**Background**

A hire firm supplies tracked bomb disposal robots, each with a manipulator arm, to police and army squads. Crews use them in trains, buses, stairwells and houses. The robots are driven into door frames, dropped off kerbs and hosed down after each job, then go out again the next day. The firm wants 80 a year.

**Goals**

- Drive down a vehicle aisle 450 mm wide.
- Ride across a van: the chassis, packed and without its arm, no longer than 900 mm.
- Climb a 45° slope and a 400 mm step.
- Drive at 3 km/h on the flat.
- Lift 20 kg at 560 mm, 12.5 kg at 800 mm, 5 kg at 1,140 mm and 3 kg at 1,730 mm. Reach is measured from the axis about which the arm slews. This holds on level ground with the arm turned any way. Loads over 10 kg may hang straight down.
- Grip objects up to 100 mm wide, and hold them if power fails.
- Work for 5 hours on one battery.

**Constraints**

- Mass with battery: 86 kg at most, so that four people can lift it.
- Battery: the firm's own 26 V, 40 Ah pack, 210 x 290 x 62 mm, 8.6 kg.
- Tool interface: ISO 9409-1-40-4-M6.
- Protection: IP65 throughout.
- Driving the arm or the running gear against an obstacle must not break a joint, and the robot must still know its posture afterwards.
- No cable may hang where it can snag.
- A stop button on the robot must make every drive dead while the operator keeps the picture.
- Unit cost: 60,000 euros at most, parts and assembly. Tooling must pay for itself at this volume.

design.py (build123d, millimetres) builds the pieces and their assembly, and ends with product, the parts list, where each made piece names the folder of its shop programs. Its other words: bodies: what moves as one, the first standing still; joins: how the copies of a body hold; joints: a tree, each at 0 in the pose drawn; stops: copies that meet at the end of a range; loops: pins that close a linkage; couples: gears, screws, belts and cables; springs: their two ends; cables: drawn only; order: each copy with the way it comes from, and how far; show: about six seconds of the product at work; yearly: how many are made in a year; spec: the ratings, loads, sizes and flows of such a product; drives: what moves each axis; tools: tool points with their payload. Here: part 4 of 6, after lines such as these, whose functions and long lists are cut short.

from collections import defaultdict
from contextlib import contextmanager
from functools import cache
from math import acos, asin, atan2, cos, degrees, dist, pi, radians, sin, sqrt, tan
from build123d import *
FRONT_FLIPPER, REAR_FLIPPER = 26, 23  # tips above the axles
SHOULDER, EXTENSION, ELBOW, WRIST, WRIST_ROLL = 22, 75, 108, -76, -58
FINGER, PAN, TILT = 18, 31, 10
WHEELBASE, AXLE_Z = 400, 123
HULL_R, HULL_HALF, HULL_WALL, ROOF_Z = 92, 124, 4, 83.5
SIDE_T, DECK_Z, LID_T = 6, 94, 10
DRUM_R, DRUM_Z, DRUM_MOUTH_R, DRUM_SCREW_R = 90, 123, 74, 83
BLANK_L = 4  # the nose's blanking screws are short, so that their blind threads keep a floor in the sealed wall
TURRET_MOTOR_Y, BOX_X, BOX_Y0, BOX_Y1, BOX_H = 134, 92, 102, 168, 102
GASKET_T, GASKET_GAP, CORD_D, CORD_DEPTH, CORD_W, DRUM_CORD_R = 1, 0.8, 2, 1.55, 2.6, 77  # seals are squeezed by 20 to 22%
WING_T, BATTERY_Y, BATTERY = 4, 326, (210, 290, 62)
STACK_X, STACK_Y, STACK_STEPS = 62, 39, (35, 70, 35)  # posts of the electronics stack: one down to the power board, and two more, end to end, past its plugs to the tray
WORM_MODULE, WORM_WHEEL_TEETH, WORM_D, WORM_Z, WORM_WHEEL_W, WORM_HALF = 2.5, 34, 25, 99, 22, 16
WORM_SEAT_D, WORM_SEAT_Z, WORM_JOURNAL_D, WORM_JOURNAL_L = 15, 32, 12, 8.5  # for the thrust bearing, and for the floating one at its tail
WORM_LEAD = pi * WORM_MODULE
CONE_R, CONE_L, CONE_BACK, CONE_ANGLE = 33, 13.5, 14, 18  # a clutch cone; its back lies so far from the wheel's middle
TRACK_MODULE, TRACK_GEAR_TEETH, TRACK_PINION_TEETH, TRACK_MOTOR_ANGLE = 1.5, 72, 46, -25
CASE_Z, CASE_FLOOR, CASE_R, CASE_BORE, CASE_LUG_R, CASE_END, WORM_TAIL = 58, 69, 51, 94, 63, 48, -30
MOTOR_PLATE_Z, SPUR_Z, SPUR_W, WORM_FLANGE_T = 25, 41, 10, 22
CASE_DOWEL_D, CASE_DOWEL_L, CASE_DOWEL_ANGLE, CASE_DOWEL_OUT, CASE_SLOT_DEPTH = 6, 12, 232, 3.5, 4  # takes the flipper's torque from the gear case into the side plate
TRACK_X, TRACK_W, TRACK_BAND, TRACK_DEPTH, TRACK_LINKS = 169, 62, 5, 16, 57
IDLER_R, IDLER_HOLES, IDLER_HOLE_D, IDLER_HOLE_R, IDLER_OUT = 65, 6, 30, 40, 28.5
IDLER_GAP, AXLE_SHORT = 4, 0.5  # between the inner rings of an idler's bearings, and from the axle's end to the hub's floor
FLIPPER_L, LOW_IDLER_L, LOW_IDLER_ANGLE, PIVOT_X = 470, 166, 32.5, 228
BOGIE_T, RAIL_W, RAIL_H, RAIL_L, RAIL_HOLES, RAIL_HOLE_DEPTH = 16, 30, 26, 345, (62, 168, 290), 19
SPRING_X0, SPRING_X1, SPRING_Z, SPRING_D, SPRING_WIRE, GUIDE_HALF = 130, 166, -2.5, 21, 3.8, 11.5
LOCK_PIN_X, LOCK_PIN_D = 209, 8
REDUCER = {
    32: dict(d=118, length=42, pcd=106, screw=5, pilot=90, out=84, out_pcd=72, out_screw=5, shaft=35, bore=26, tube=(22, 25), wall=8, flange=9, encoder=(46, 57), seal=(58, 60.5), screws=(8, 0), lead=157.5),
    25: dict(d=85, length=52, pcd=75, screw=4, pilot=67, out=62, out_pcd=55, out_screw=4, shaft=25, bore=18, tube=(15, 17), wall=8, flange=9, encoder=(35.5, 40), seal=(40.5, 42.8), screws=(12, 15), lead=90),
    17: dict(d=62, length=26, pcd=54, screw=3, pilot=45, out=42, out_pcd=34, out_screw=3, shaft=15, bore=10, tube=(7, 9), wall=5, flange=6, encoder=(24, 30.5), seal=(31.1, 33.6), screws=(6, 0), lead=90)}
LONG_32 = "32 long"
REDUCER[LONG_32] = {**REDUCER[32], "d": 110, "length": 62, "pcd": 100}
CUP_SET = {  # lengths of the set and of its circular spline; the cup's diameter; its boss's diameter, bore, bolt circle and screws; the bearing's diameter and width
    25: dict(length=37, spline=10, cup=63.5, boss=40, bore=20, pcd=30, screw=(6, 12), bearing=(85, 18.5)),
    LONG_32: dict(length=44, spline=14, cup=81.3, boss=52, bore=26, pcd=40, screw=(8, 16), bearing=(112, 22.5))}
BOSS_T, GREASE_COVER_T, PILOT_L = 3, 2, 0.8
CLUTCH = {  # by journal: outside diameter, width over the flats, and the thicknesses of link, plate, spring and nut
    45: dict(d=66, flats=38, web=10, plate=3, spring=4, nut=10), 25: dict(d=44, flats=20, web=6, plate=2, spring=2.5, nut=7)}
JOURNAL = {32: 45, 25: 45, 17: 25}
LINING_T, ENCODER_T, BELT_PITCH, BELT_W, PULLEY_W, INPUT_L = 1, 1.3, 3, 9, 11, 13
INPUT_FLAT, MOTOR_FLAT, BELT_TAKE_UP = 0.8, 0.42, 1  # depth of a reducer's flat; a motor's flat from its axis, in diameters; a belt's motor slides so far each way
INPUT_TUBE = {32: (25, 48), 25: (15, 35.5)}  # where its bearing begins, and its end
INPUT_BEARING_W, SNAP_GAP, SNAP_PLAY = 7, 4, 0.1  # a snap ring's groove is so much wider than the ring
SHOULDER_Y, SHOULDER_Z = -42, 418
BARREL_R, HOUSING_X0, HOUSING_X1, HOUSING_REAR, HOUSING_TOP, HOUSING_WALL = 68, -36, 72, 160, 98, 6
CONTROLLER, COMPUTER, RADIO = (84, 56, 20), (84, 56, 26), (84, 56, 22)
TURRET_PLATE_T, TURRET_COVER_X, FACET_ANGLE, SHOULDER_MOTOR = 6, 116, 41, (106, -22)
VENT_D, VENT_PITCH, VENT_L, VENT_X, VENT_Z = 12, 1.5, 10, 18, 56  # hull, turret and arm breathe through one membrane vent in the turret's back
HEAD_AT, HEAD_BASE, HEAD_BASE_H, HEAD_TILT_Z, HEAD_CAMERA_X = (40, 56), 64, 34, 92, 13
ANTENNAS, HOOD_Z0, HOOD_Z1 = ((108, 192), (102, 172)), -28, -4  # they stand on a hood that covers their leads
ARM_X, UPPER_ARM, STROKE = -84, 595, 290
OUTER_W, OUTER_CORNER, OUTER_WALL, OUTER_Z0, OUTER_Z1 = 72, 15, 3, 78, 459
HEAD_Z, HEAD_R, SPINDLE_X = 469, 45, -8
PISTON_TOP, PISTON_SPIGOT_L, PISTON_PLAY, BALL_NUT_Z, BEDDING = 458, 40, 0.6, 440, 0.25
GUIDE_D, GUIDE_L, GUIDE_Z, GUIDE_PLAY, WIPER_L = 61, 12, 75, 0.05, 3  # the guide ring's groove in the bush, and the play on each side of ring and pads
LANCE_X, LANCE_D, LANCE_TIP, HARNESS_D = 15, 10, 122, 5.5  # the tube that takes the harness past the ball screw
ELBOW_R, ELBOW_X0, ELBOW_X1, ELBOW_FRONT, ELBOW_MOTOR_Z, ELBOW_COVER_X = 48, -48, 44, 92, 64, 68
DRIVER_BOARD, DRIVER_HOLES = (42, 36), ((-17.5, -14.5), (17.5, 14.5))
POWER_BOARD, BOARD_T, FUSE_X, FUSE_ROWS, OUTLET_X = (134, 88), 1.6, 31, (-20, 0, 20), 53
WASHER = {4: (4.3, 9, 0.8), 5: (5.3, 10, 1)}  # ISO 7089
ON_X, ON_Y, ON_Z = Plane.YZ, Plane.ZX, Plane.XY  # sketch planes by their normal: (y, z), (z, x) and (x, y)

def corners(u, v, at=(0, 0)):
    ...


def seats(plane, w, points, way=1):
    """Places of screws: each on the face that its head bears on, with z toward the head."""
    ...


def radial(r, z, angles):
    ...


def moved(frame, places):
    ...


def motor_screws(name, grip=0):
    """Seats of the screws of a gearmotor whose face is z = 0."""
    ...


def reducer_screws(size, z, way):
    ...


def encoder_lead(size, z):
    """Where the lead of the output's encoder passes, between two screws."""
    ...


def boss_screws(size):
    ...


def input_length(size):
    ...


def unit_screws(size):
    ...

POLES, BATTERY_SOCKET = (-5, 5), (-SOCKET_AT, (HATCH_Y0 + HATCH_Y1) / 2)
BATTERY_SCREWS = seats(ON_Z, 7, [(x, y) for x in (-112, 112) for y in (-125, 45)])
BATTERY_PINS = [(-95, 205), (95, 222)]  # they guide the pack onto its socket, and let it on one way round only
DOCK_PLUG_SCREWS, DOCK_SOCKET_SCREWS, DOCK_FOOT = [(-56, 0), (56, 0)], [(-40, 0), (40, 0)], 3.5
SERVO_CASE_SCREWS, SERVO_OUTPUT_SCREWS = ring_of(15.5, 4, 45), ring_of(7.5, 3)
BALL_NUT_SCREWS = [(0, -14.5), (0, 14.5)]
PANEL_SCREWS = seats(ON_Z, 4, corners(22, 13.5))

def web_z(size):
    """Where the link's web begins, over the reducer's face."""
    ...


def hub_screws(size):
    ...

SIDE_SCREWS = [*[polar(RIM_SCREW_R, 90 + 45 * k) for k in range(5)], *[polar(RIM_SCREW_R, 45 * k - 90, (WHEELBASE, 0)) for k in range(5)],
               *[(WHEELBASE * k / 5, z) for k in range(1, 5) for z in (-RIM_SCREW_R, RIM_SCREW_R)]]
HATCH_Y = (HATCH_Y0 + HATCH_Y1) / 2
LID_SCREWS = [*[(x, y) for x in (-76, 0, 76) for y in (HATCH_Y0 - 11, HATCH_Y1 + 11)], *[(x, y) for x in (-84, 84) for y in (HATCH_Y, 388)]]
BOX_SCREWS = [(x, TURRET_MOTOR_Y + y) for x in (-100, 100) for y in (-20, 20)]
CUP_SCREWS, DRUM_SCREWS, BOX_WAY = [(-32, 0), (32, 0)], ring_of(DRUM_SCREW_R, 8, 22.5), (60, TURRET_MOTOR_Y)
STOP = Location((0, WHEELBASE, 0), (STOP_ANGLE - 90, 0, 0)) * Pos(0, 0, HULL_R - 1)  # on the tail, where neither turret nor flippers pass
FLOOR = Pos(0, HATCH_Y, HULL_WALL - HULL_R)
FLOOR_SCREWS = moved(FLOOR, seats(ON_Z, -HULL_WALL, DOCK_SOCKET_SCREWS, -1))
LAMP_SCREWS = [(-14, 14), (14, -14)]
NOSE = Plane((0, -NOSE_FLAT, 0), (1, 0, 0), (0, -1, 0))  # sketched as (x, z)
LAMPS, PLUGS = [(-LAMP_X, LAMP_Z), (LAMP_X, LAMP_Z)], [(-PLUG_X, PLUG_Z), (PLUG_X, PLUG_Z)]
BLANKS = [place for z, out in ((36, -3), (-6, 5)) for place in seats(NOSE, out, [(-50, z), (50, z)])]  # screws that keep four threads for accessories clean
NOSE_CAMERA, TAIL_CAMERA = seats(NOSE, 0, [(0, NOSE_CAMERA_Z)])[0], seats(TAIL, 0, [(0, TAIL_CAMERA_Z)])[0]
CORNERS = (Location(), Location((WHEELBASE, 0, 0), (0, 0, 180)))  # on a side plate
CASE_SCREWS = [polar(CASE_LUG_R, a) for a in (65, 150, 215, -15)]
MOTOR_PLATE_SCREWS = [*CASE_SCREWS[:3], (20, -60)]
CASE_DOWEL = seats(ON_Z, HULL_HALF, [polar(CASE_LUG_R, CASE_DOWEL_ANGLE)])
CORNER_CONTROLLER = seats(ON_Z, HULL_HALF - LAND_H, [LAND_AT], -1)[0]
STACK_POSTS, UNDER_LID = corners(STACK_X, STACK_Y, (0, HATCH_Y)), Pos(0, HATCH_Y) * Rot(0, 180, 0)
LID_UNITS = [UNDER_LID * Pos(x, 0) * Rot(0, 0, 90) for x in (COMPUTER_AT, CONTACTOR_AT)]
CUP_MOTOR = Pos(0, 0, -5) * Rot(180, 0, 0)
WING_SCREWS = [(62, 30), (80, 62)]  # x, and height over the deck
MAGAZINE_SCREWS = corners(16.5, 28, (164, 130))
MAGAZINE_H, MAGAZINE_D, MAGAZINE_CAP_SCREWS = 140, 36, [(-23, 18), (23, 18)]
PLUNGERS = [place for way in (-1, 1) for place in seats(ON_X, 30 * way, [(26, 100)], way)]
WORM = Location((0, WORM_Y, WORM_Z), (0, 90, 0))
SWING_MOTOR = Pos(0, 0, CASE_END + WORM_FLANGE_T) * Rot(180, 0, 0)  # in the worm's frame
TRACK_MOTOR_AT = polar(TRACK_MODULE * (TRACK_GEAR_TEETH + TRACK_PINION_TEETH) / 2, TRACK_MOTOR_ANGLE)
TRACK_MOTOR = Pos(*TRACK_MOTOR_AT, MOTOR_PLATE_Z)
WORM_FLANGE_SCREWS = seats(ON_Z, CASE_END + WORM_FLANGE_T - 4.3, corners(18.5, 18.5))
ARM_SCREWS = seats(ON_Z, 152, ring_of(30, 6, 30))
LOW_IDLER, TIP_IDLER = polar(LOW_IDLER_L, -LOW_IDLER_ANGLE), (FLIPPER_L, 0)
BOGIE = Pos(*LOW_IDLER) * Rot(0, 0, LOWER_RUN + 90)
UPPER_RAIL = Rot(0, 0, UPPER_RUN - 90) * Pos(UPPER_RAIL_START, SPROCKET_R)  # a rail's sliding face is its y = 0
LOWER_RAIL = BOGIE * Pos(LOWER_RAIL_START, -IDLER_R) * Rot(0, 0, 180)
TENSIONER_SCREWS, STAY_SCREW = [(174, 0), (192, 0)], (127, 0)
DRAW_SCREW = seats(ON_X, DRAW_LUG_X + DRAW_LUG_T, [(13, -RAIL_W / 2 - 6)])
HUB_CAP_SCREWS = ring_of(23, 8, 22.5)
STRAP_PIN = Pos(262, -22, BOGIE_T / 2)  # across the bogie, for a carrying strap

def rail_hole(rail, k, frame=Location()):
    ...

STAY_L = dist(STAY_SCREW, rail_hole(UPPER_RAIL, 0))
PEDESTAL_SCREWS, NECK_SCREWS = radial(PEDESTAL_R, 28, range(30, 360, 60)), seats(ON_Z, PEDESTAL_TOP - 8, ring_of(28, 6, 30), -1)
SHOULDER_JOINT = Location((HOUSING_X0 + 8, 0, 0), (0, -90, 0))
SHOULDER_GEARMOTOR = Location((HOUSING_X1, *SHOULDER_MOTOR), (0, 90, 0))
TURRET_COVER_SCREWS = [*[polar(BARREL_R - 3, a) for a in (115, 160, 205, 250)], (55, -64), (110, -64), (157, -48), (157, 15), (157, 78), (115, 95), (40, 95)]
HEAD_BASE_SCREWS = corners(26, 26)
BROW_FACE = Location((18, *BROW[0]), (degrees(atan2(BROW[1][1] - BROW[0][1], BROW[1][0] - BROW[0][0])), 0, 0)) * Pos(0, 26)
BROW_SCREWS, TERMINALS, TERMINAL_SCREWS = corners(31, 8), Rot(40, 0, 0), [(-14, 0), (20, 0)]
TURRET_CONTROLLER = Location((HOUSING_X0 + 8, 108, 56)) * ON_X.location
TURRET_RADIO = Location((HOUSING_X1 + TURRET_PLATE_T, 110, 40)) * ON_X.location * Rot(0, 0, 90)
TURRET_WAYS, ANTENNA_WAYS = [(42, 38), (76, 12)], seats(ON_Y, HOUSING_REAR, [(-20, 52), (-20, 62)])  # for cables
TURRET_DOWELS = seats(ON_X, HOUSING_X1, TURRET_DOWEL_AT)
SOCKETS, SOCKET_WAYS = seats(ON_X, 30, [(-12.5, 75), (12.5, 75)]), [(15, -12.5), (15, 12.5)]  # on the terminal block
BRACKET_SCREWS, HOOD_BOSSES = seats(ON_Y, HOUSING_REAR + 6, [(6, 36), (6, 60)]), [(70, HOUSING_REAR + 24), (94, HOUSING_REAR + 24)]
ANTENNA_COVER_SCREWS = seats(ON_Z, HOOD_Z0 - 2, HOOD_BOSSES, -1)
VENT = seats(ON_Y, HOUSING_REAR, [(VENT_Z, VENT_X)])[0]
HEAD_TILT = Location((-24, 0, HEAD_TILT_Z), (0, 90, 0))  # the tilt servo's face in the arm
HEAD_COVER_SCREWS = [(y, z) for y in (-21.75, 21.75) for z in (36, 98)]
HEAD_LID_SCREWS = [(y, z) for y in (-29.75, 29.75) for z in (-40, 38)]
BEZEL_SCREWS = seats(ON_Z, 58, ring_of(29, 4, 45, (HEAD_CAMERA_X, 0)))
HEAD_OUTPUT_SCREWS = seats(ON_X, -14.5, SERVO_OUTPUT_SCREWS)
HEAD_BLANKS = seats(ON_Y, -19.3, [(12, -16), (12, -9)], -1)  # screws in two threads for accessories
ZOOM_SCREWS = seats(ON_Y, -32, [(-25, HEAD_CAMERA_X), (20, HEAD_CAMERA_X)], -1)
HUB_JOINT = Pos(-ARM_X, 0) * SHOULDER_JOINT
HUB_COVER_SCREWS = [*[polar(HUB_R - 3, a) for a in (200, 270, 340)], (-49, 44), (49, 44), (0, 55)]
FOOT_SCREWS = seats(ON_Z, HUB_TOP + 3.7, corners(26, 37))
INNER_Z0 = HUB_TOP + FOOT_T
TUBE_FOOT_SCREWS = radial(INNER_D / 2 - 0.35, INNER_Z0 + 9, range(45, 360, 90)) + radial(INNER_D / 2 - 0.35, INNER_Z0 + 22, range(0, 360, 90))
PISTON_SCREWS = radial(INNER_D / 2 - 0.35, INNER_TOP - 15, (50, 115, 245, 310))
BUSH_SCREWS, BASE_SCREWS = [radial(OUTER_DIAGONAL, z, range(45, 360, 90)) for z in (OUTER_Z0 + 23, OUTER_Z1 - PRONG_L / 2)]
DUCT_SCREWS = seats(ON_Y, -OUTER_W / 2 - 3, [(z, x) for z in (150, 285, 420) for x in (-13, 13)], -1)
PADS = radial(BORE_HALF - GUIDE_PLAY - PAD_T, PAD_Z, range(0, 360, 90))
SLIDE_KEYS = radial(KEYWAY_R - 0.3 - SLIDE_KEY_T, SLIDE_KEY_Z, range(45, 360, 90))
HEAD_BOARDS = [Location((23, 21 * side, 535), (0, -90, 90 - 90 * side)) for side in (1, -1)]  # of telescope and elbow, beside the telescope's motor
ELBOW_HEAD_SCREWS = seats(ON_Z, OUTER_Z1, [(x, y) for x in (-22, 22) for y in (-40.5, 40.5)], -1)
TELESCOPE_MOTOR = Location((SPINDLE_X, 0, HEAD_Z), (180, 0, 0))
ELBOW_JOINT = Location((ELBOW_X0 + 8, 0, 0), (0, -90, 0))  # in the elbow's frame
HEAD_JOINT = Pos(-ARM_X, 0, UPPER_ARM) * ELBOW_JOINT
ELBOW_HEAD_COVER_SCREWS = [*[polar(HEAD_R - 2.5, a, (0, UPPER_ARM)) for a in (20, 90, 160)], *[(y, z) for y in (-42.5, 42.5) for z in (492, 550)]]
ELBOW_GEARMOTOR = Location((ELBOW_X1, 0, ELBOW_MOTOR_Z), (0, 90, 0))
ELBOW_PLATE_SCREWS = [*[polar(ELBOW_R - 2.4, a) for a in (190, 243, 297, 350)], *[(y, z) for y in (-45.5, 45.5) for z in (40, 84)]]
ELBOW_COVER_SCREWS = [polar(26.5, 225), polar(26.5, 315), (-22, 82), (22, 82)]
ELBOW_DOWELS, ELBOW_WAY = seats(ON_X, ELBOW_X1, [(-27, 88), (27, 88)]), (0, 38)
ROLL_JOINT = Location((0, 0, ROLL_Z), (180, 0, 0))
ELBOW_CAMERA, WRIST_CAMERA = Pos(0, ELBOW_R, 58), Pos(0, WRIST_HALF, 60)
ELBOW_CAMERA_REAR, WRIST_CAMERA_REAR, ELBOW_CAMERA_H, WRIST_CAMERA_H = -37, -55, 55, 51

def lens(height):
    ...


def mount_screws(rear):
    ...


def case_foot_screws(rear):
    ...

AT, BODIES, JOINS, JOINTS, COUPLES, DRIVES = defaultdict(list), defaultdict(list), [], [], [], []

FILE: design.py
STEPS, SCREWS, SPRINGS, WHERE, GROMMETS, PINS, TUBES = [[]], {}, [], {}, set(), set(), {}
UP, BACK, FLIP = (0, 0, 1), (0, 0, -1), Rot(180, 0, 0)
SCREW_NAMES = {"ISO4762": "Cap screw", "ISO7380": "Button screw", "ISO10642": "Countersunk screw", "ISO4026": "Set screw"}
CAP, BUTTON, SUNK, GRUB = SCREW_NAMES
BEARINGS = {"61810": (50, 65, 7), "61909": (45, 68, 12), "61807": (35, 47, 7), "61806": (30, 42, 7), "61805": (25, 37, 7), "61904": (20, 37, 9), "3202": (15, 35, 16), "6902": (15, 28, 7), "6001": (12, 28, 8), "6901": (12, 24, 6), "61800": (10, 19, 5)}
BLIND_BEARINGS = ("6001", "61800")  # pressed into their seats, with a shaft that slides in; all others are pressed onto their shafts


def point(frame, p=(0, 0, 0)):
    return [round(v, 3) for v in (frame * Pos(*p)).position]


def toward(frame, way=UP):
    return [round(v, 6) for v in (frame * Pos(*way)).position - frame.position]


def copy(piece, body, place):
    AT[piece].append(place)
    name = f"{piece}-{len(AT[piece])}"
    BODIES[body].append(name)
    WHERE[name] = place
    return name


def step(names, frame, way=UP, travel=60, **more):
    STEPS[-1].append({"put": names, "from": toward(frame, way), "travel": travel, **more} if STEPS[-1] else {"put": names})


def put(piece, body, place, way=UP, travel=60, join=None, **more):
    """One copy, coming from "way" in its own frame; join: (the copy that holds it, how)."""
    name = copy(piece, body, place)
    step([name], place, way, travel, **more)
    if join:
        JOINS.append([name, *join])
    return name


@contextmanager
def bench(name, frame, way=UP, travel=100, **more):
    """What is put inside this block is built aside, and goes in as one."""
    STEPS.append([])
    yield
    steps = STEPS.pop()
    STEPS[-1].append({"group": name, "steps": steps})
    step(["@" + name], frame, way, travel, **more)


def screws(standard, m, length, body, frame, places, further=0):
    piece = f"{SCREW_NAMES[standard]} M{m}x{length}"
    SCREWS[piece] = (standard, m, length)
    by_way = defaultdict(list)
    for place in moved(frame, places):
        by_way[tuple(round(v, 3) for v in toward(place))].append(copy(piece, body, place))
    for names in by_way.values():
        step(names, WHERE[names[0]], UP, length + 2 + further)


def hinge(name, on, moves, frame, way=UP, **more):
    JOINTS.append({"name": name, "type": "hinge", "on": on, "moves": moves, "at": point(frame), "axis": toward(frame, way), **more})


def bearing(size, frame, z, way, fixed, turning, travel=30, held=None):
    """Both rings; gives the inner one. held: (the housing, how it holds the outer ring), where that ring doesn't slide."""
    rings = [copy(f"Bearing {size} {ring} ring", body, frame * Pos(0, 0, z)) for ring, body in (("outer", fixed), ("inner", turning))]
    step(rings, frame, way, travel)
    if held:
        JOINS.append([rings[0], *held])
    return rings[1]


def pressed(*pairs):
    JOINS.extend([*pair, "press"] for pair in pairs)


def gearmotor(name, frame, fixed, turning, turn=0, travel=50, **more):
    parts = [copy(f"{name} gearmotor", fixed, frame), copy(f"{name} gearmotor shaft", turning, frame * Rot(0, 0, turn))]
    step(parts, frame, BACK, travel, **more)
    return parts


def drive(joint, motor, rated, peak, speed, brake=True):
    DRIVES.append({"joint": joint, "by": motor, "rated": rated, "peak": peak, "speed": speed, "brake": brake})


def reducer(size, frame, fixed, output, spinning, turn=0):
    parts = [copy(f"Reducer {size} {part}", body, frame * Rot(0, 0, angle)) for part, body, angle in (("housing", fixed, 0), ("output", output, 0), ("input", spinning, turn))]
    step(parts, frame, BACK, 60)
    return parts


def through_screws(size, body, frame):
    """A reducer's long screws; their washers keep the tips short of the encoder behind the wall."""
    u = REDUCER[size]
    m, washer = u["screw"], WASHER[u["screw"]][2]
    step([copy(f"Washer M{m}", body, place) for place in moved(frame, reducer_screws(size, -u["length"], -1))], frame, BACK, 10)
    screws(CAP, m, u["length"] + u["wall"], body, frame, reducer_screws(size, -u["length"] - washer, -1))


def cup_reducer(joint, size, frame, link_frame, fixed, output, travel):
    """The cup is screwed to the output bearing; spacer, circular spline, wave generator and cover follow. Gives the set's three parts."""
    with bench(f"{joint} reducer", frame, BACK, travel):
        step([copy(f"{joint} output bearing outer ring", fixed, frame), copy(f"{joint} output bearing inner ring", output, link_frame)], frame)
        cup = put(f"Reducer {size} output", output, link_frame, BACK, 10)
        screws(CAP, *CUP_SET[size]["screw"], output, link_frame, boss_screws(size))
        put(f"{joint} reducer spacer", fixed, frame, BACK, 40)
        spline = put(f"Reducer {size} housing", fixed, frame, BACK, 20)
        generator = put(f"Reducer {size} input", f"{joint.lower()} input", frame, BACK, 20)
        lid = put(f"{joint} grease cover", fixed, frame, BACK, 20)
        grommet(6, GREASE_COVER_T, fixed, frame * encoder_lead(size, -REDUCER[size]["length"]) * FLIP, lid)
    through_screws(size, fixed, frame)
    return spline, cup, generator


def snap_ring(size, body, frame, tube):
    """Behind an input tube's bearing; the wave generator pulls toward its cup."""
    put(f"Snap ring {REDUCER[size]['shaft']}", body, frame * Pos(0, 0, INPUT_TUBE[size][0] + INPUT_BEARING_W), travel=20, join=(tube, "snap"))


def strain_wave(joint, frame, parts, fixed, ratio):
    hinge(f"{joint} input", fixed, f"{joint} input", frame)
    COUPLES.append({"follows": f"{joint} input", "drive": joint, "ratio": ratio, "between": [parts[2], parts[1]], "unit": True})


def grommet(d, length, body, place, holder, **more):
    GROMMETS.add((d, length))
    put(f"Grommet {d}x{length}", body, place, travel=length + 3, join=(holder, "press"), **more)


def pins(d, length, depth, body, places, holder):
    """Pressed so deep into the faces at these places."""
    PINS.add((d, length))
    for place in places:
        put(f"Pin {d}x{length}", body, place * Pos(0, 0, -depth), travel=depth + 3, join=(holder, "press"))


def cable_tube(bore, d, length, body, place, holder):
    """z = 0 at the end that goes in last."""
    piece = f"Cable tube {d}x{length:g}"
    TUBES[piece] = (bore, d, length)
    put(piece, body, place * Pos(0, 0, -length), travel=length + 30, join=(holder, "glue"))


# Each link is clamped between the two linings of a safety clutch. Hub and link count as one body, and the slip is left out
# The linings run dry, with a friction of 0.28. The nuts are set to 16 kN on the turret (slip at 250 N m), 18 kN on the shoulder (280), 13 kN on the elbow (200) and 3.7 kN on forearm roll and wrist tilt (36).
def joint_front(size, frame, housing, fixed, output, face, further=0):
    """The encoder's fixed ring on the housing; the clutch hub on the reducer, with a tube that keeps the harness off the spinning input."""
    u = REDUCER[size]
    put(f"Encoder {size} stator", fixed, frame * Pos(0, 0, face), join=(housing, "glue"))
    hub = put({32: "Large", 25: "Elbow", 17: "Small"}[size] + " clutch hub", output, frame)
    screws(CAP, u["out_screw"], 12 if size > 17 else 8, output, frame, hub_screws(size))
    cable_tube(*u["tube"], 1 + u["flange"] + u["length"] + input_length(size) + further, output, frame * Pos(0, 0, 1 + u["flange"]), hub)


def link_rings(size, frame, link, body, face, seal_z=None):
    """The first lining, the encoder's turning ring and the seal, on the link."""
    put(clutch_name(JOURNAL[size], "lining"), body, frame * Pos(0, 0, web_z(size) - LINING_T), BACK, join=(link, "glue"))
    put(f"Encoder {size} rotor", body, frame * Pos(0, 0, face - ENCODER_T), BACK, join=(link, "glue"))
    if seal_z:
        put(f"Face seal {size}", body, frame * Pos(0, 0, seal_z), BACK, join=(link, "glue"))


def clutch_name(journal, part):
    return f"{'Large' if journal == 45 else 'Small'} clutch {part}"


def clutch_close(journal, frame, body, parts, travel):
    """Stacks these parts from z = 0 up."""
    z = 0
    for part in parts:
        put(clutch_name(journal, part), body, frame * Pos(0, 0, z), travel=travel)
        z += CLUTCH[journal][part]


def close_joint(size, frame, body, link, travel=22):
    web = frame * Pos(0, 0, web_z(size) + CLUTCH[JOURNAL[size]]["web"])
    put(clutch_name(JOURNAL[size], "lining"), body, web, travel=travel, join=(link, "glue"))
    clutch_close(JOURNAL[size], web * Pos(0, 0, LINING_T), body, ("plate", "spring", "nut"), travel)


def pulley(teeth, bore, body, frame, on_motor=False, sunk=False):
    name = put(f"Pulley {teeth} bore {bore}", body, frame, travel=25)
    screws(GRUB, 3, 4, body, frame, radial((MOTOR_FLAT * bore if on_motor else bore / 2 - INPUT_FLAT) + 4, PULLEY_W / 2, [0]))
    if sunk:
        STEPS[-1][-1] = {"put": STEPS[-1][-1]["put"], "path": [toward(frame, (12, 0, 0)), toward(frame, (0, 0, 25))]}
    return name


def belt(joint, body, big, small, sense):
    """The endless belt is hooked over the motor's pulley and slid onto the other; the motor is then drawn back and its screws are tightened. "wound" stands for that"""
    a, b = WHERE[big], WHERE[small]
    p = (a.inverse() * b).position
    name = put(f"{joint.capitalize()} belt", body, a * Rot(0, 0, degrees(atan2(p.Y, p.X))), in_place="wound")
    hinge(f"{joint} motor", body, f"{joint} motor", b, (0, 0, sense))
    COUPLES.append({"follows": f"{joint} motor", "drive": f"{joint} input", "between": [small, big], "belt": name})


def electronic_unit(piece, size, body, frame, length=6):
    name = put(piece, body, frame, travel=12)
    screws(CAP, 3, length, body, frame, seats(ON_Z, 3, unit_screws(size)))
    return name


def driver_board(body, frame, wall):
    put("Gap pad", body, frame, travel=10, join=(wall, "glue"))
    step([copy("Board spacer", body, place) for place in moved(frame, seats(ON_Z, 0, DRIVER_HOLES))], frame, UP, 10)
    put("Driver board", body, frame * Pos(0, 0, 2))
    screws(CAP, 3, 8, body, frame, seats(ON_Z, 2 + BOARD_T, DRIVER_HOLES))


LIGHTS = []


def camera(body, frame, light=None):
    if light:
        put(light, body, frame, travel=20)
        LIGHTS.append((body, frame))
    if light == "Light panel":
        screws(CAP, 2, 8, body, frame, PANEL_SCREWS)
    return put("Camera module", body, frame * Pos(0, 0, 4 * bool(light)), travel=30)


def camera_pod(name, body, frame, rear, height, lead_x, light):
    with bench(name, frame, (0, 1, 0), 30):
        mount = put(name + " mount", body, frame)
        grommet(8, 10, body, frame * seats(ON_Y, 5, [(rear + 20, lead_x)])[0], mount)
        put(name + " case", body, frame, (0, 1, 0))
        screws(SUNK, 3, 10, body, frame, case_foot_screws(rear))
        camera(body, frame * lens(height), light)
    screws(CAP, 3, 10, body, frame, mount_screws(rear))


# Hull with its lamps, cameras and plugs
HULL = Pos(0, 0, AXLE_Z)
hull = put("Hull", "hull", HULL)
put("Turret drum", "hull", HULL, join=(hull, "weld"))
for place in moved(HULL, seats(NOSE, 0, LAMPS)):
    put("Lamp gasket", "hull", place * Pos(0, 0, -2 - GASKET_GAP), travel=20)
    put("Lamp", "hull", place, travel=20)
    put("Lamp flange", "hull", place, travel=20)
    screws(BUTTON, 3, 10, "hull", place, seats(ON_Z, 4, LAMP_SCREWS))
for place in moved(HULL, seats(NOSE, 0, PLUGS)):
    put("Plug seal", "hull", place, travel=20)
    put("Port plug", "hull", place * Location((0, 0, 2), (0, 0, 60)), travel=20)
grommet(8, DECK_Z - ROOF_Z, "hull", HULL * Pos(*BOX_WAY, DECK_Z), hull)
put("Stop button", "hull", HULL * STOP, travel=40)
put("Dock socket", "hull", HULL * FLOOR, travel=190)
step([copy("Bonded seal M4", "hull", place * Pos(0, 0, -1)) for place in moved(HULL, FLOOR_SCREWS)], HULL, BACK, 10)
screws(BUTTON, 4, 10, "hull", HULL, FLOOR_SCREWS)
for place in moved(HULL, [NOSE_CAMERA, TAIL_CAMERA]):
    camera("hull", place, "Light panel")
screws(BUTTON, 3, BLANK_L, "hull", HULL, BLANKS)

# Turret drive
DRUM, CUP = HULL * Pos(0, 0, DRUM_Z), HULL * Pos(0, TURRET_MOTOR_Y, DECK_Z)
with bench("turret drive", DRUM):
    flange = put("Turret flange", "hull", DRUM)
    put("Drum cord", "hull", DRUM * Pos(0, 0, CORD_DEPTH - CORD_D / 2), BACK, 20)
    parts = reducer(32, DRUM, "hull", "turret", "turret input")
    through_screws(32, "hull", DRUM)
    big = pulley(50, 35, "turret input", DRUM * Pos(0, 0, -44) * FLIP)
screws(SUNK, 5, 16, "hull", DRUM, seats(ON_Z, 8, DRUM_SCREWS))
with bench("turret motor", CUP):
    put("Motor cup", "hull", CUP)
    motor = gearmotor("Turret", CUP * CUP_MOTOR, "hull", "turret motor")
    screws(CAP, 4, 12, "hull", CUP * CUP_MOTOR, motor_screws("Turret", 4.7))
    small = pulley(20, 8, "turret motor", CUP * CUP_MOTOR * Pos(0, 0, 10), True)
hinge("turret", "hull", "turret", DRUM, range=[-210, 210])
strain_wave("turret", DRUM, parts, "hull", -160)
belt("turret", "hull", big, small, -1)
screws(CAP, 4, 10, "hull", CUP, seats(ON_Z, 4, CUP_SCREWS))
drive("turret", motor, 140, 250, 20)

# Side plates, each with two corner drives; the right one is the left one turned over
# Each corner's controller lies on the plate with its whole base, in thermal paste, so that its heat goes straight through the hull's wall
FLIPPERS = {}
for side, sign in (("left", 1), ("right", -1)):
    plate_frame = HULL * Plane((0, 0, 0), (0, 1, 0), (sign, 0, 0)).location
    with bench(side + " side", plate_frame, UP, 260):
        plate = put("Side plate", "hull", plate_frame)
        put("Side cord", "hull", plate_frame * Pos(0, 0, HULL_HALF + CORD_DEPTH - CORD_D / 2), BACK, 20)
        for end, corner, lift, out in (("front", CORNERS[0], FRONT_FLIPPER, -1), ("rear", CORNERS[1], REAR_FLIPPER, 1)):
            c, key = plate_frame * corner, f"{end} {side}"
            flipper, track, worm, pinion = (f"{key} {part}" for part in ("flipper", "track", "worm", "track motor"))
            tip = (0, out * cos(radians(lift)), sin(radians(lift)))
            arm = Plane(c.position, tip, (sign, 0, 0)).location
            FLIPPERS[key] = (c, arm, out * sign, lift)
            main = bearing("61909", c, 114, BACK, "hull", flipper, held=(plate, "glue"))
            put("Swing seal", "hull", c * Pos(0, 0, 128), join=(plate, "press"), travel=20)
            shaft = put("Swing shaft", flipper, arm, travel=100)
            # The clutch's cones run in the worm's fluid grease, with a friction of 0.1; its nut is set to 12 kN, at which it slips at 235 N m.
            put("Shim ring", flipper, arm * Pos(0, 0, WORM_Z + CONE_BACK), BACK, 70)
            put("Clutch cone", flipper, arm * Pos(0, 0, WORM_Z + CONE_BACK) * FLIP, UP, 70)
            wheel = put("Worm wheel", flipper, c * Pos(0, 0, WORM_Z) * Rot(0, 0, 270), BACK, 70)
            put("Clutch cone", flipper, arm * Pos(0, 0, WORM_Z - CONE_BACK), BACK, 50)
            clutch_close(45, arm * Pos(0, 0, WORM_Z - CONE_BACK) * FLIP, flipper, ("spring", "nut"), 45)
            inner = bearing("61807", c, CASE_FLOOR - 7, BACK, "hull", flipper)
            with bench(key + " gear case", c, BACK, 80):
                case = put("Gear case", "hull", c)
                pins(CASE_DOWEL_D, CASE_DOWEL_L, CASE_DOWEL_L - CASE_DOWEL_OUT, "hull", moved(c, CASE_DOWEL), case)
                bearing("6001", c * WORM, WORM_TAIL, UP, "hull", worm, 80, (case, "press"))  # the worm's floating end
                put("Flipper encoder stator", "hull", c * Pos(0, 0, CASE_Z - ENCODER_T), BACK, 20, (case, "glue"))
            step([copy("Bonded seal", "hull", place) for place in moved(c, seats(ON_Z, HULL_HALF + SIDE_T, CASE_SCREWS))], c, UP, 10)
            screws(BUTTON, 5, 16, "hull", c, seats(ON_Z, HULL_HALF + SIDE_T + 1, CASE_SCREWS))
            with bench(key + " worm shaft", c * WORM, UP, 80, lead=WORM_LEAD, at=point(c * WORM)):  # the bearing is pressed on while the worm's tail stands on the anvil
                screw = put("Worm", worm, c * WORM)
                thrust = bearing("3202", c * WORM, WORM_SEAT_Z, UP, "hull", worm)  # the flange clamps its outer ring
                put("Worm nut", worm, c * WORM * Pos(0, 0, CASE_END), travel=15)
            with bench(key + " swing motor", c * WORM, UP, 25):
                put("Worm flange", "hull", c * WORM)
                swing_motor = gearmotor("Swing", c * WORM * SWING_MOTOR, "hull", worm)
                screws(CAP, 4, 16, "hull", c * WORM * SWING_MOTOR, motor_screws("Swing", 8))
            screws(CAP, 4, 25, "hull", c * WORM, WORM_FLANGE_SCREWS, 135)
            put("Flipper encoder rotor", flipper, c * Pos(0, 0, CASE_Z - 3), BACK, 20, (shaft, "glue"))
            outer = bearing("61904", c, 128, UP, flipper, track)  # the track shaft's floating end
            put("Track seal", flipper, c * Pos(0, 0, 138), travel=20, join=(shaft, "press"))
            axle = put("Track shaft", track, arm, travel=130)
            gear = put("Track gear", track, arm * Pos(0, 0, SPUR_Z), BACK, 30)
            x = (c.inverse() * arm * Pos(1, 0, 0)).position
            turn = TRACK_MOTOR_ANGLE + 180 + (180 - degrees(atan2(x.Y, x.X)) * TRACK_GEAR_TEETH) / TRACK_PINION_TEETH
            with bench(key + " track motor", c, BACK, 40):
                carrier = put("Motor plate", "hull", c)
                end_ring = bearing("6902", c, MOTOR_PLATE_Z + 3, UP, "hull", track, held=(carrier, "glue"))  # retaining compound; it locates the shaft
                track_motor = gearmotor("Track", c * TRACK_MOTOR, "hull", pinion, turn)
                screws(CAP, 5, 12, "hull", c * TRACK_MOTOR, motor_screws("Track", 4.7))
                spur = put("Track pinion", pinion, c * Pos(*TRACK_MOTOR_AT, SPUR_Z) * Rot(0, 0, turn), travel=30)
                screws(GRUB, 5, 6, pinion, WHERE[spur], radial(12, 14, [180]))
            screws(CAP, 5, 20, "hull", c, seats(ON_Z, CASE_Z - 8, MOTOR_PLATE_SCREWS, -1))
            put("End washer", track, c * Pos(0, 0, 26.4), BACK, 15)
            screws(CAP, 6, 12, track, c, seats(ON_Z, 26.4, [(0, 0)], -1))
            pressed((main, shaft), (inner, shaft), (thrust, screw), (outer, axle), (end_ring, axle))
            hinge(flipper, "hull", flipper, c, (0, 0, out * sign), range=[-85 - lift, 80 - lift])
            hinge(worm, "hull", worm, c * WORM)
            hinge(track, "hull", track, c, (0, 0, sign))
            hinge(pinion, "hull", pinion, c * TRACK_MOTOR, (0, 0, sign))
            COUPLES.append({"follows": worm, "drive": flipper, "ratio": -WORM_WHEEL_TEETH * out * sign, "between": [screw, wheel]})
            COUPLES.append({"follows": pinion, "drive": track, "ratio": -TRACK_GEAR_TEETH / TRACK_PINION_TEETH, "between": [spur, gear]})
            drive(flipper, swing_motor, 125, 220, 20)
            drive(track, track_motor, 17, 45, 516)
        for corner in CORNERS:  # last, since each lies in the way of the other corner's swing motor
            electronic_unit("Servo controller", CONTROLLER, "hull", plate_frame * corner * CORNER_CONTROLLER, 8)
    screws(BUTTON, 4, 14, "hull", plate_frame, seats(ON_Z, HULL_HALF + SIDE_T, SIDE_SCREWS))

# The electronics hang under the deck lid. They are built up and wired with the lid on its back, and plug into the hull as they are lowered
# Computer and contactor lie on the lid in thermal paste, which leads their 19 W into the hull. The power board faces away from it, and is wired before the tray goes on
DECK = HULL * Pos(0, 0, DECK_Z)

with bench("electronics", DECK, UP, 185):
    lid = put("Deck lid", "hull", DECK)
    put("Hatch cord", "hull", DECK * Pos(0, 0, CORD_DEPTH - CORD_D / 2), BACK, 20)
    put("Battery socket", "hull", DECK * Pos(*BATTERY_SOCKET, LID_T), join=(lid, "glue"))
    pins(8, 30, LID_T, "hull", moved(DECK, seats(ON_Z, LID_T, BATTERY_PINS)), lid)
    for piece, unit in zip(("Computer", "Contactor"), LID_UNITS):
        electronic_unit(piece, COMPUTER, "hull", DECK * unit, 8)
    level = DECK * Pos(0, HATCH_Y)
    for k, (length, thick) in enumerate(zip(STACK_STEPS, (BOARD_T, 0, 3))):
        step([copy(f"Standoff M3x{length}", "hull", place) for place in moved(level, seats(ON_Z, 0, corners(STACK_X, STACK_Y), -1))], level, BACK, 10)
        level = level * Pos(0, 0, -length - thick)
        if k == 0:
            put("Power board", "hull", DECK * UNDER_LID * Pos(0, 0, length), travel=10)
    put("Tray", "hull", level, BACK, 30)
    screws(CAP, 3, 8, "hull", level, seats(ON_Z, 0, corners(STACK_X, STACK_Y), -1))
    put("Dock plug", "hull", level, BACK, 10)
    screws(CAP, 3, 6, "hull", level, seats(ON_Z, -DOCK_FOOT, DOCK_PLUG_SCREWS, -1))
screws(SUNK, 4, 16, "hull", DECK, seats(ON_Z, LID_T, LID_SCREWS))

# Motor box, wings and tool magazines; the battery
put("Box gasket", "hull", DECK, travel=110, join=(hull, "glue"))
put("Motor box", "hull", DECK, travel=110)
screws(CAP, 4, 10, "hull", DECK, seats(ON_Z, 4, BOX_SCREWS))
for sign in (1, -1):
    wing = DECK * Plane((0, BOX_Y1 + WING_T * (sign > 0), 0), (sign, 0, 0), (0, -sign, 0)).location
    magazine = DECK * Pos(sign * 164, BOX_Y1 + WING_T, 84)
    with bench(f"wing {sign}", DECK, (0, 1, 0), 20):
        put("Wing", "hull", wing)
        put("Tool magazine", "hull", magazine, (0, 1, 0), 20)
        screws(BUTTON, 4, 12, "hull", DECK, seats(ON_Y, BOX_Y1, [(z, sign * x) for x, z in MAGAZINE_SCREWS], -1))
        for place in moved(magazine, PLUNGERS):
            put("Ball plunger", "hull", place, travel=18)
        put("Magazine cap", "hull", magazine * Pos(0, 0, MAGAZINE_H), travel=10)
        screws(BUTTON, 3, 10, "hull", magazine, seats(ON_Z, MAGAZINE_H + 3, MAGAZINE_CAP_SCREWS))
    screws(BUTTON, 4, 10, "hull", DECK, seats(ON_Y, BOX_Y1 + WING_T, [(z, sign * x) for x, z in WING_SCREWS]))
PACK = DECK * Pos(0, BATTERY_Y, LID_T)
put("Battery", "hull", PACK, travel=25)
screws(CAP, 5, 16, "hull", PACK, BATTERY_SCREWS)


# Flippers
def idler(body, frame):
    wheel = put("Idler", body, frame, travel=25)
    screws(BUTTON, 6, 12, body, frame, seats(ON_Z, IDLER_OUT, [(0, 0)]))
    return wheel


TRACKS = []
for key, (c, arm, up, lift) in FLIPPERS.items():
    flipper, track = f"{key} flipper", f"{key} track"
    outward = arm * Pos(0, 0, TRACK_X)
    upright = outward * (Location() if up > 0 else FLIP)
    idlers = []
    with bench(flipper, arm, UP, 80):
        put("Swing arm", flipper, arm)
        with bench(key + " tensioner", arm, UP, 30):
            # The spring pushes with 600 N, which is 300 N in each run of the track, and the two screws then lock it.
            tensioner = put("Tensioner", flipper, outward)
            spring = put("Tension spring", flipper, outward * Location((SPRING_X0, 0, SPRING_Z), (0, 90, 0)), (1, 0, 0), 30)
            SPRINGS.append({"copy": spring, "from": [flipper, point(outward, (SPRING_X0, 0, SPRING_Z))], "to": [flipper, point(outward, (SPRING_X1, 0, SPRING_Z))]})
        screws(CAP, 8, 25, flipper, outward, seats(ON_Z, -RAIL_W / 2 - 12, TENSIONER_SCREWS, -1))
        screws(CAP, 5, 20, flipper, outward, DRAW_SCREW)
        with bench(key + " bogie", outward, (1, 0, 0), 50):
            bogie = put("Bogie", flipper, upright * BOGIE)
            pins(6, 40, 20 + BOGIE_T / 2, flipper, [upright * BOGIE * STRAP_PIN], bogie)
            for rail, used in ((LOWER_RAIL, (1, 2)), (UPPER_RAIL, (1,))):
                put("Guide rail", flipper, upright * rail, (0, 1, 0), 20)
                for k in used:
                    at = outward * Pos(rail_hole(rail, k)[0], up * rail_hole(rail, k)[1])
                    screws(BUTTON, 5, 35, flipper, at, seats(ON_Z, RAIL_W / 2, [(0, 0)]))
                    put("Nut M5", flipper, at * FLIP * Pos(0, 0, RAIL_W / 2), travel=8)
            for name, centre in (("lower", LOW_IDLER), ("tip", TIP_IDLER)):
                body, at = f"{key} {name} idler", outward * Pos(centre[0], up * centre[1])
                with bench(body, at, UP, 40):
                    axle = put("Idler axle", body, at)
                    pressed((bearing("6901", at, IDLER_GAP / 2, UP, flipper, body), axle))
                    put("Idler spacer", body, at, BACK, 30)
                pressed((bearing("6901", at * FLIP, IDLER_GAP / 2, UP, flipper, body), axle))
                hinge(body, flipper, body, at, (0, 0, toward(arm)[0]))
                idlers.append((body, at))
        pins(LOCK_PIN_D, RAIL_W, RAIL_W, flipper, [outward * Pos(LOCK_PIN_X, 0, RAIL_W / 2)], tensioner)
        put("Pivot cap", flipper, outward * Pos(PIVOT_X, 0, RAIL_W / 2), travel=10)
        screws(BUTTON, 10, 45, flipper, outward, seats(ON_Z, RAIL_W / 2 + 5, [(PIVOT_X, 0)]))
        put("Nut M10", flipper, outward * Pos(PIVOT_X, 0, -RAIL_W / 2) * FLIP, travel=12)
        x, y = rail_hole(UPPER_RAIL, 0)
        stay = outward * Pos(*STAY_SCREW, RAIL_W / 2) * Rot(0, 0, degrees(atan2(up * y, x - STAY_SCREW[0])))
        put("Rail stay", flipper, stay, travel=10)
        screws(BUTTON, 5, 8, flipper, stay, seats(ON_Z, 3, [(0, 0)]))
        screws(BUTTON, 5, 40, flipper, stay, seats(ON_Z, 3, [(STAY_L, 0)]))
        put("Nut M5", flipper, stay * Pos(STAY_L, 0, -RAIL_W) * FLIP, travel=10)
    screws(CAP, 8, 16, flipper, arm, ARM_SCREWS)
    sprocket = put("Sprocket", track, arm, (0, 0, 1), 50)
    put("Hub cap", track, arm, travel=10)
    screws(SUNK, 8, 20, track, arm, seats(ON_Z, 202.5, [(0, 0)]))
    screws(BUTTON, 3, 8, track, arm, seats(ON_Z, 199, HUB_CAP_SCREWS))
    # The track goes on, and comes off, while the idlers' discs are off and it is slack enough for its horns to pass sprocket and rails.
    # With the tensioner drawn back, the discs then slide in under its edges from both sides, and cross no horn.
    carcass = put("Track carcass", flipper, upright, in_place="wound")
    band = put("Track", flipper, upright, in_place="wound", join=(carcass, "overmould"))
    TRACKS.append(track)
    for body, at in idlers:
        wheels = [idler(body, at * turn) for turn in (FLIP, Location())]
        COUPLES.append({"follows": body, "drive": track, "between": [wheels[0], sprocket], "belt": band})

# Turret with the shoulder drive
TURRET = Pos(0, SHOULDER_Y, SHOULDER_Z)
joint_front(32, DRUM, flange, "hull", "turret", 8)
with bench("turret disc", DRUM, UP, 40):
    disc = put("Turret disc", "turret", DRUM)
    link_rings(32, DRUM, disc, "turret", web_z(32), 8)
close_joint(32, DRUM, "turret", disc)
UPPER = TURRET * Pos(ARM_X, 0) * Rot(SHOULDER, 0, 0)
shoulder = UPPER * HUB_JOINT
with bench("turret", DRUM, UP, 30):
    housing = put("Turret housing", "turret", TURRET)
    for place in moved(TURRET, ANTENNA_WAYS):
        grommet(6, 6, "turret", place, housing)
    put("Vent", "turret", TURRET * VENT, travel=VENT_L + 3)
    pins(3, 10, 6, "turret", moved(TURRET, TURRET_DOWELS), housing)
    put("Pedestal", "turret", DRUM, BACK, 20)
    screws(CAP, 5, 16, "turret", DRUM, NECK_SCREWS)
    j = TURRET * SHOULDER_JOINT
    parts = cup_reducer("Shoulder", LONG_32, j, shoulder, "turret", "upper arm", 110)
    tube_frame = j * FLIP * Pos(0, 0, REDUCER[LONG_32]["length"] + INPUT_L)
    with bench("shoulder input", tube_frame, UP, 70):
        tube = put("Shoulder input tube", "shoulder input", tube_frame, join=(parts[2], "glue"))  # retaining compound carries the thrust, and the set screw the torque
        screws(GRUB, 3, 4, "shoulder input", tube_frame, radial(21.5 - INPUT_FLAT, -6, [0]))
    electronic_unit("Servo controller", CONTROLLER, "turret", TURRET * TURRET_CONTROLLER, 10)
    with bench("turret plate", TURRET, (1, 0, 0), 110):
        plate = put("Turret plate", "turret", TURRET)
        for place in moved(TURRET, seats(ON_X, HOUSING_X1, TURRET_WAYS, -1)):
            grommet(24, 6, "turret", place, plate)
        pressed((bearing("61807", tube_frame, INPUT_TUBE[32][0], BACK, "turret", "shoulder input", held=(plate, "glue")), tube))
        motor = gearmotor("Shoulder", TURRET * SHOULDER_GEARMOTOR, "turret", "shoulder motor")
        screws(CAP, 4, 12, "turret", TURRET * SHOULDER_GEARMOTOR, motor_screws("Shoulder", TURRET_PLATE_T))
        electronic_unit("Radio", RADIO, "turret", TURRET * TURRET_RADIO, 8)
    snap_ring(32, "shoulder input", tube_frame, tube)
    big = pulley(50, 35, "shoulder input", tube_frame * Pos(0, 0, INPUT_TUBE[32][1] - PULLEY_W))
    small = pulley(20, 8, "shoulder motor", TURRET * SHOULDER_GEARMOTOR * Pos(0, 0, 12), True)
    belt("shoulder", "turret", big, small, -1)
    with bench("turret cover", TURRET, (1, 0, 0), 40):
        lid = put("Turret cover", "turret", TURRET)
        put("Loudspeaker", "turret", TURRET * Location((TURRET_COVER_X - 3, 42, 14), (0, -90, 0)), travel=40, join=(lid, "glue"))
    screws(CAP, 3, 16, "turret", TURRET, seats(ON_X, HOUSING_X1 + 9, TURRET_COVER_SCREWS))
    put("Brow plate", "turret", TURRET * BROW_FACE, travel=5)
    screws(BUTTON, 3, 8, "turret", TURRET * BROW_FACE, seats(ON_Z, 3, BROW_SCREWS))
    block = put("Terminal block", "turret", TURRET * TERMINALS, travel=15)
    for place in moved(TURRET * TERMINALS, SOCKETS):
        put("Accessory socket", "turret", place, travel=12, join=(block, "press"))
    screws(CAP, 3, 10, "turret", TURRET * TERMINALS, seats(ON_Z, 72, TERMINAL_SCREWS))
    put("Antenna bracket", "turret", TURRET, (0, 1, 0), 15)
    screws(CAP, 4, 12, "turret", TURRET, BRACKET_SCREWS)
    for x, y in ANTENNAS:
        put("Antenna post", "turret", TURRET * Pos(x, y + 2, HOOD_Z1), travel=15)
        put("Antenna", "turret", TURRET * Pos(x, y + 2, 34), travel=15)
    put("Antenna cover", "turret", TURRET, BACK, 10)
    screws(BUTTON, 3, 8, "turret", TURRET, ANTENNA_COVER_SCREWS)
screws(SUNK, 4, 16, "turret", DRUM, PEDESTAL_SCREWS)
hinge("shoulder", "turret", "upper arm", j, BACK, range=[-60 - SHOULDER, 156 - SHOULDER])
strain_wave("shoulder", j, parts, "turret", 160)
drive("shoulder", motor, 216, 280, 15)

# Pan-tilt camera head
HEAD = TURRET * Pos(*HEAD_AT, HOUSING_TOP)
PAN_ARM = HEAD * Pos(0, 0, HEAD_BASE_H + 1) * Rot(0, 0, PAN)
SIGHT = PAN_ARM * Pos(0, 0, HEAD_TILT_Z) * Rot(90 + TILT, 0, 0)
with bench("head base", HEAD, UP, 20):
    put("Head base", "turret", HEAD)
    pan = [copy("Head servo", "turret", HEAD * Pos(0, 0, HEAD_BASE_H - 4)), copy("Head servo output", "camera arm", PAN_ARM * Pos(0, 0, -5))]
    step(pan, HEAD, BACK, 40)
    screws(SUNK, 3, 8, "turret", HEAD, seats(ON_Z, HEAD_BASE_H, SERVO_CASE_SCREWS))
screws(CAP, 3, 35, "turret", HEAD, seats(ON_Z, 29, HEAD_BASE_SCREWS))
with bench("head arm", PAN_ARM, UP, 20):
    head_arm = put("Head arm", "camera arm", PAN_ARM)
    screws(CAP, 2.5, 8, "camera arm", PAN_ARM, HEAD_BLANKS)
    cable_tube(5, 7, 9, "camera arm", PAN_ARM * FLIP, head_arm)
    cable_tube(4, 6, 17, "camera arm", PAN_ARM * seats(ON_X, -24, [(0, 14)], -1)[0], head_arm)
screws(CAP, 3, 10, "camera arm", PAN_ARM, seats(ON_Z, 4, SERVO_OUTPUT_SCREWS))
tilt = [copy("Head servo", "camera arm", PAN_ARM * HEAD_TILT), copy("Head servo output", "camera", SIGHT * ON_X.offset(-24).location)]
step(tilt, PAN_ARM, (-1, 0, 0), 40)
screws(SUNK, 3, 8, "camera arm", PAN_ARM * HEAD_TILT, seats(ON_Z, 4, SERVO_CASE_SCREWS))
put("Head arm cover", "camera arm", PAN_ARM, (-1, 0, 0), 10)
screws(CAP, 2.5, 8, "camera arm", PAN_ARM, seats(ON_X, -56, HEAD_COVER_SCREWS, -1))
case = put("Head camera case", "camera", SIGHT, (1, 0, 0), 20)
grommet(8, 6, "camera", SIGHT * ON_X.offset(-14.5).location, case)
screws(CAP, 3, 10, "camera", SIGHT, HEAD_OUTPUT_SCREWS)
put("Zoom camera", "camera", SIGHT * Pos(HEAD_CAMERA_X, -27.5), (1, 0, 0), 60)
screws(SUNK, 3, 10, "camera", SIGHT, ZOOM_SCREWS)
put("Head camera lid", "camera", SIGHT, (1, 0, 0), 10)
screws(CAP, 2.5, 8, "camera", SIGHT, seats(ON_X, 45, HEAD_LID_SCREWS))
bezel = put("Head bezel", "camera", SIGHT * Pos(HEAD_CAMERA_X, 0), travel=10)
screws(CAP, 2.5, 10, "camera", SIGHT, BEZEL_SCREWS)
put("Head window", "camera", SIGHT * Pos(HEAD_CAMERA_X, 0, 58.5), travel=10, join=(bezel, "glue"))
put("Head light ring", "camera", SIGHT * Pos(HEAD_CAMERA_X, 0, 61), travel=10, join=(bezel, "glue"))
hinge("camera pan", "turret", "camera arm", PAN_ARM, range=[-170 - PAN, 170 - PAN])
hinge("camera tilt", "camera arm", "camera", SIGHT, (1, 0, 0), range=[-45 - TILT, 45 - TILT])
drive("camera pan", pan, 1, 2, 60, False)
drive("camera tilt", tilt, 1, 2, 60, False)

# Upper arm and telescope
SLIDE = UPPER * Pos(0, 0, EXTENSION)
joint_front(32, shoulder, housing, "turret", "upper arm", 8, REDUCER[LONG_32]["length"] - REDUCER[32]["length"] + INPUT_TUBE[32][1])
with bench("shoulder hub", shoulder, UP, 40):
    hub = put("Shoulder hub", "upper arm", UPPER)
    link_rings(32, shoulder, hub, "upper arm", web_z(32), 8)
close_joint(32, shoulder, "upper arm", hub)
put("Shoulder hub cover", "upper arm", UPPER, (-1, 0, 0), 10)
screws(CAP, 3, 10, "upper arm", UPPER, seats(ON_X, -38, HUB_COVER_SCREWS, -1))
foot = put("Tube foot", "upper arm", UPPER, travel=10)
screws(CAP, 6, 14, "upper arm", UPPER, FOOT_SCREWS)
# Epoxy fills the play of the spigots at both ends of both tubes, so that the screws don't carry the bending alone; at the bush the tube is waxed first, so that it can be drawn.
inner_tube = put("Inner tube", "upper arm", UPPER, travel=35, join=(foot, "glue"))
screws(SUNK, 4, 8, "upper arm", UPPER, TUBE_FOOT_SCREWS)
with bench("telescope bush", SLIDE, UP, 300):
    bush = put("Telescope bush", "telescope", SLIDE)
    put("Guide sleeve", "telescope", SLIDE * Pos(0, 0, GUIDE_Z + 0.1), BACK, 25)
    put("Wiper", "telescope", SLIDE * Pos(0, 0, INNER_Z0), BACK, 10, (bush, "press"))
piston = put("Telescope piston", "upper arm", UPPER, travel=PISTON_SPIGOT_L + 5, join=(inner_tube, "glue"))
screws(SUNK, 4, 8, "upper arm", UPPER, PISTON_SCREWS)
for place in moved(UPPER, PADS):
    put("Slide pad", "upper arm", place, travel=6, join=(piston, "press"))
for place in moved(UPPER, SLIDE_KEYS):
    put("Slide key", "upper arm", place, travel=8, join=(piston, "press"))
put("Ball nut", "upper arm", UPPER * Pos(SPINDLE_X, 0, BALL_NUT_Z), travel=50)
screws(CAP, 3, 16, "upper arm", UPPER * Pos(SPINDLE_X, 0), seats(ON_Z, BALL_NUT_Z + 6, BALL_NUT_SCREWS))
# At full stroke ring and pads lie 76 apart. 20 kg at 560 press each with 1.85 kN, and take 700 N to lift at a friction of 0.1, 1,070 N at 0.2. 250 N m about the arm are 1.8 kN on each key.
outer_tube = put("Outer tube", "telescope", SLIDE, travel=320)
screws(SUNK, 4, 10, "telescope", SLIDE, BUSH_SCREWS)
put("Duct strip", "telescope", SLIDE, (0, -1, 0), 5)
screws(BUTTON, 3, 6, "telescope", SLIDE, DUCT_SCREWS)
FORE = SLIDE * Pos(-ARM_X, 0, UPPER_ARM) * Rot(ELBOW, 0, 0)
elbow = SLIDE * HEAD_JOINT
with bench("elbow head", SLIDE, UP, 360):
    base = put("Elbow head base", "telescope", SLIDE, join=(outer_tube, "glue"))
    put("Cable lance", "telescope", SLIDE * Pos(LANCE_X, 0), BACK, 30, (base, "glue"))
    motor = gearmotor("Telescope", SLIDE * TELESCOPE_MOTOR, "telescope", "spindle", travel=370)
    screws(CAP, 3, 16, "telescope", SLIDE * TELESCOPE_MOTOR, motor_screws("Telescope", HEAD_Z - OUTER_Z1))
    with bench("elbow head shell", SLIDE, UP, 90):
        head = put("Elbow head", "telescope", SLIDE)
        grommet(8, 12, "telescope", SLIDE * Pos(LANCE_X, 0, HEAD_Z + 12), head)
        put("Harness plug", "telescope", SLIDE * Pos(17, 0, HEAD_Z + 23), (-1, 0, 0), join=(head, "glue"))
        for board in moved(SLIDE, HEAD_BOARDS):
            driver_board("telescope", board, head)
    screws(CAP, 4, 16, "telescope", SLIDE, ELBOW_HEAD_SCREWS)
    link_rings(25, elbow, head, "telescope", web_z(25), 8)
screws(SUNK, 4, 10, "telescope", SLIDE, BASE_SCREWS)
JOINTS.append({"name": "telescope", "type": "slide", "on": "upper arm", "moves": "telescope", "at": point(SLIDE), "axis": toward(SLIDE), "range": [-EXTENSION, STROKE - EXTENSION]})
hinge("spindle", "telescope", "spindle", SLIDE * TELESCOPE_MOTOR)
COUPLES.append({"follows": "spindle", "drive": "telescope", "ratio": -360 / 4, "between": [motor[1], "Ball nut-1"], "unit": True})
drive("telescope", motor, 1000, 1200, 40)

# Elbow
with bench("elbow", FORE, (1, 0, 0), 45):
    body = put("Elbow body", "elbow", FORE)
    j = FORE * ELBOW_JOINT
    parts = cup_reducer("Elbow", 25, j, elbow, "elbow", "telescope", 90)
    pins(3, 10, 6, "elbow", moved(FORE, ELBOW_DOWELS), body)
    tube_frame = j * FLIP * Pos(0, 0, REDUCER[25]["length"] + INPUT_L)
    with bench("elbow input", tube_frame, UP, 60):
        tube = put("Elbow input tube", "elbow input", tube_frame, join=(parts[2], "glue"))
        screws(GRUB, 3, 4, "elbow input", tube_frame, radial(16.5 - INPUT_FLAT, -6, [0]))
    with bench("elbow plate", FORE, (1, 0, 0), 90):
        plate = put("Elbow plate", "elbow", FORE)
        grommet(14, 4, "elbow", FORE * seats(ON_X, ELBOW_X1, [ELBOW_WAY], -1)[0], plate)
        pressed((bearing("61805", tube_frame, INPUT_TUBE[25][0], BACK, "elbow", "elbow input", held=(plate, "glue")), tube))
        motor = gearmotor("Elbow", FORE * ELBOW_GEARMOTOR, "elbow", "elbow motor")
        screws(BUTTON, 3, 10, "elbow", FORE * ELBOW_GEARMOTOR, motor_screws("Elbow", 4))
    screws(CAP, 2.5, 10, "elbow", FORE, seats(ON_X, ELBOW_X1 + 4, ELBOW_PLATE_SCREWS))
    snap_ring(25, "elbow input", tube_frame, tube)
    big = pulley(40, 25, "elbow input", tube_frame * Pos(0, 0, INPUT_TUBE[25][1] - PULLEY_W))
    small = pulley(20, 8, "elbow motor", FORE * ELBOW_GEARMOTOR * Pos(0, 0, 5.5), True)
    belt("elbow", "elbow", big, small, -1)
    put("Elbow cover", "elbow", FORE, (1, 0, 0), 25)
    screws(CAP, 2.5, 20, "elbow", FORE, seats(ON_X, ELBOW_X1 + 20, ELBOW_COVER_SCREWS))
    joint_front(25, elbow, body, "elbow", "telescope", 8, INPUT_TUBE[25][1])
close_joint(25, elbow, "telescope", head)
put("Elbow head cover", "telescope", SLIDE, (-1, 0, 0), 10)
screws(CAP, 2.5, 8, "telescope", SLIDE, seats(ON_X, -35, ELBOW_HEAD_COVER_SCREWS, -1))
camera_pod("Elbow camera", "elbow", FORE * ELBOW_CAMERA, ELBOW_CAMERA_REAR, ELBOW_CAMERA_H, 12, "Light ring")
hinge("elbow", "telescope", "elbow", j, BACK, range=[-165 - ELBOW, 165 - ELBOW])
strain_wave("elbow", j, parts, "elbow", -161)
drive("elbow", motor, 140, 180, 17)

# Forearm roll: the drive turns with the forearm
j = FORE * ROLL_JOINT
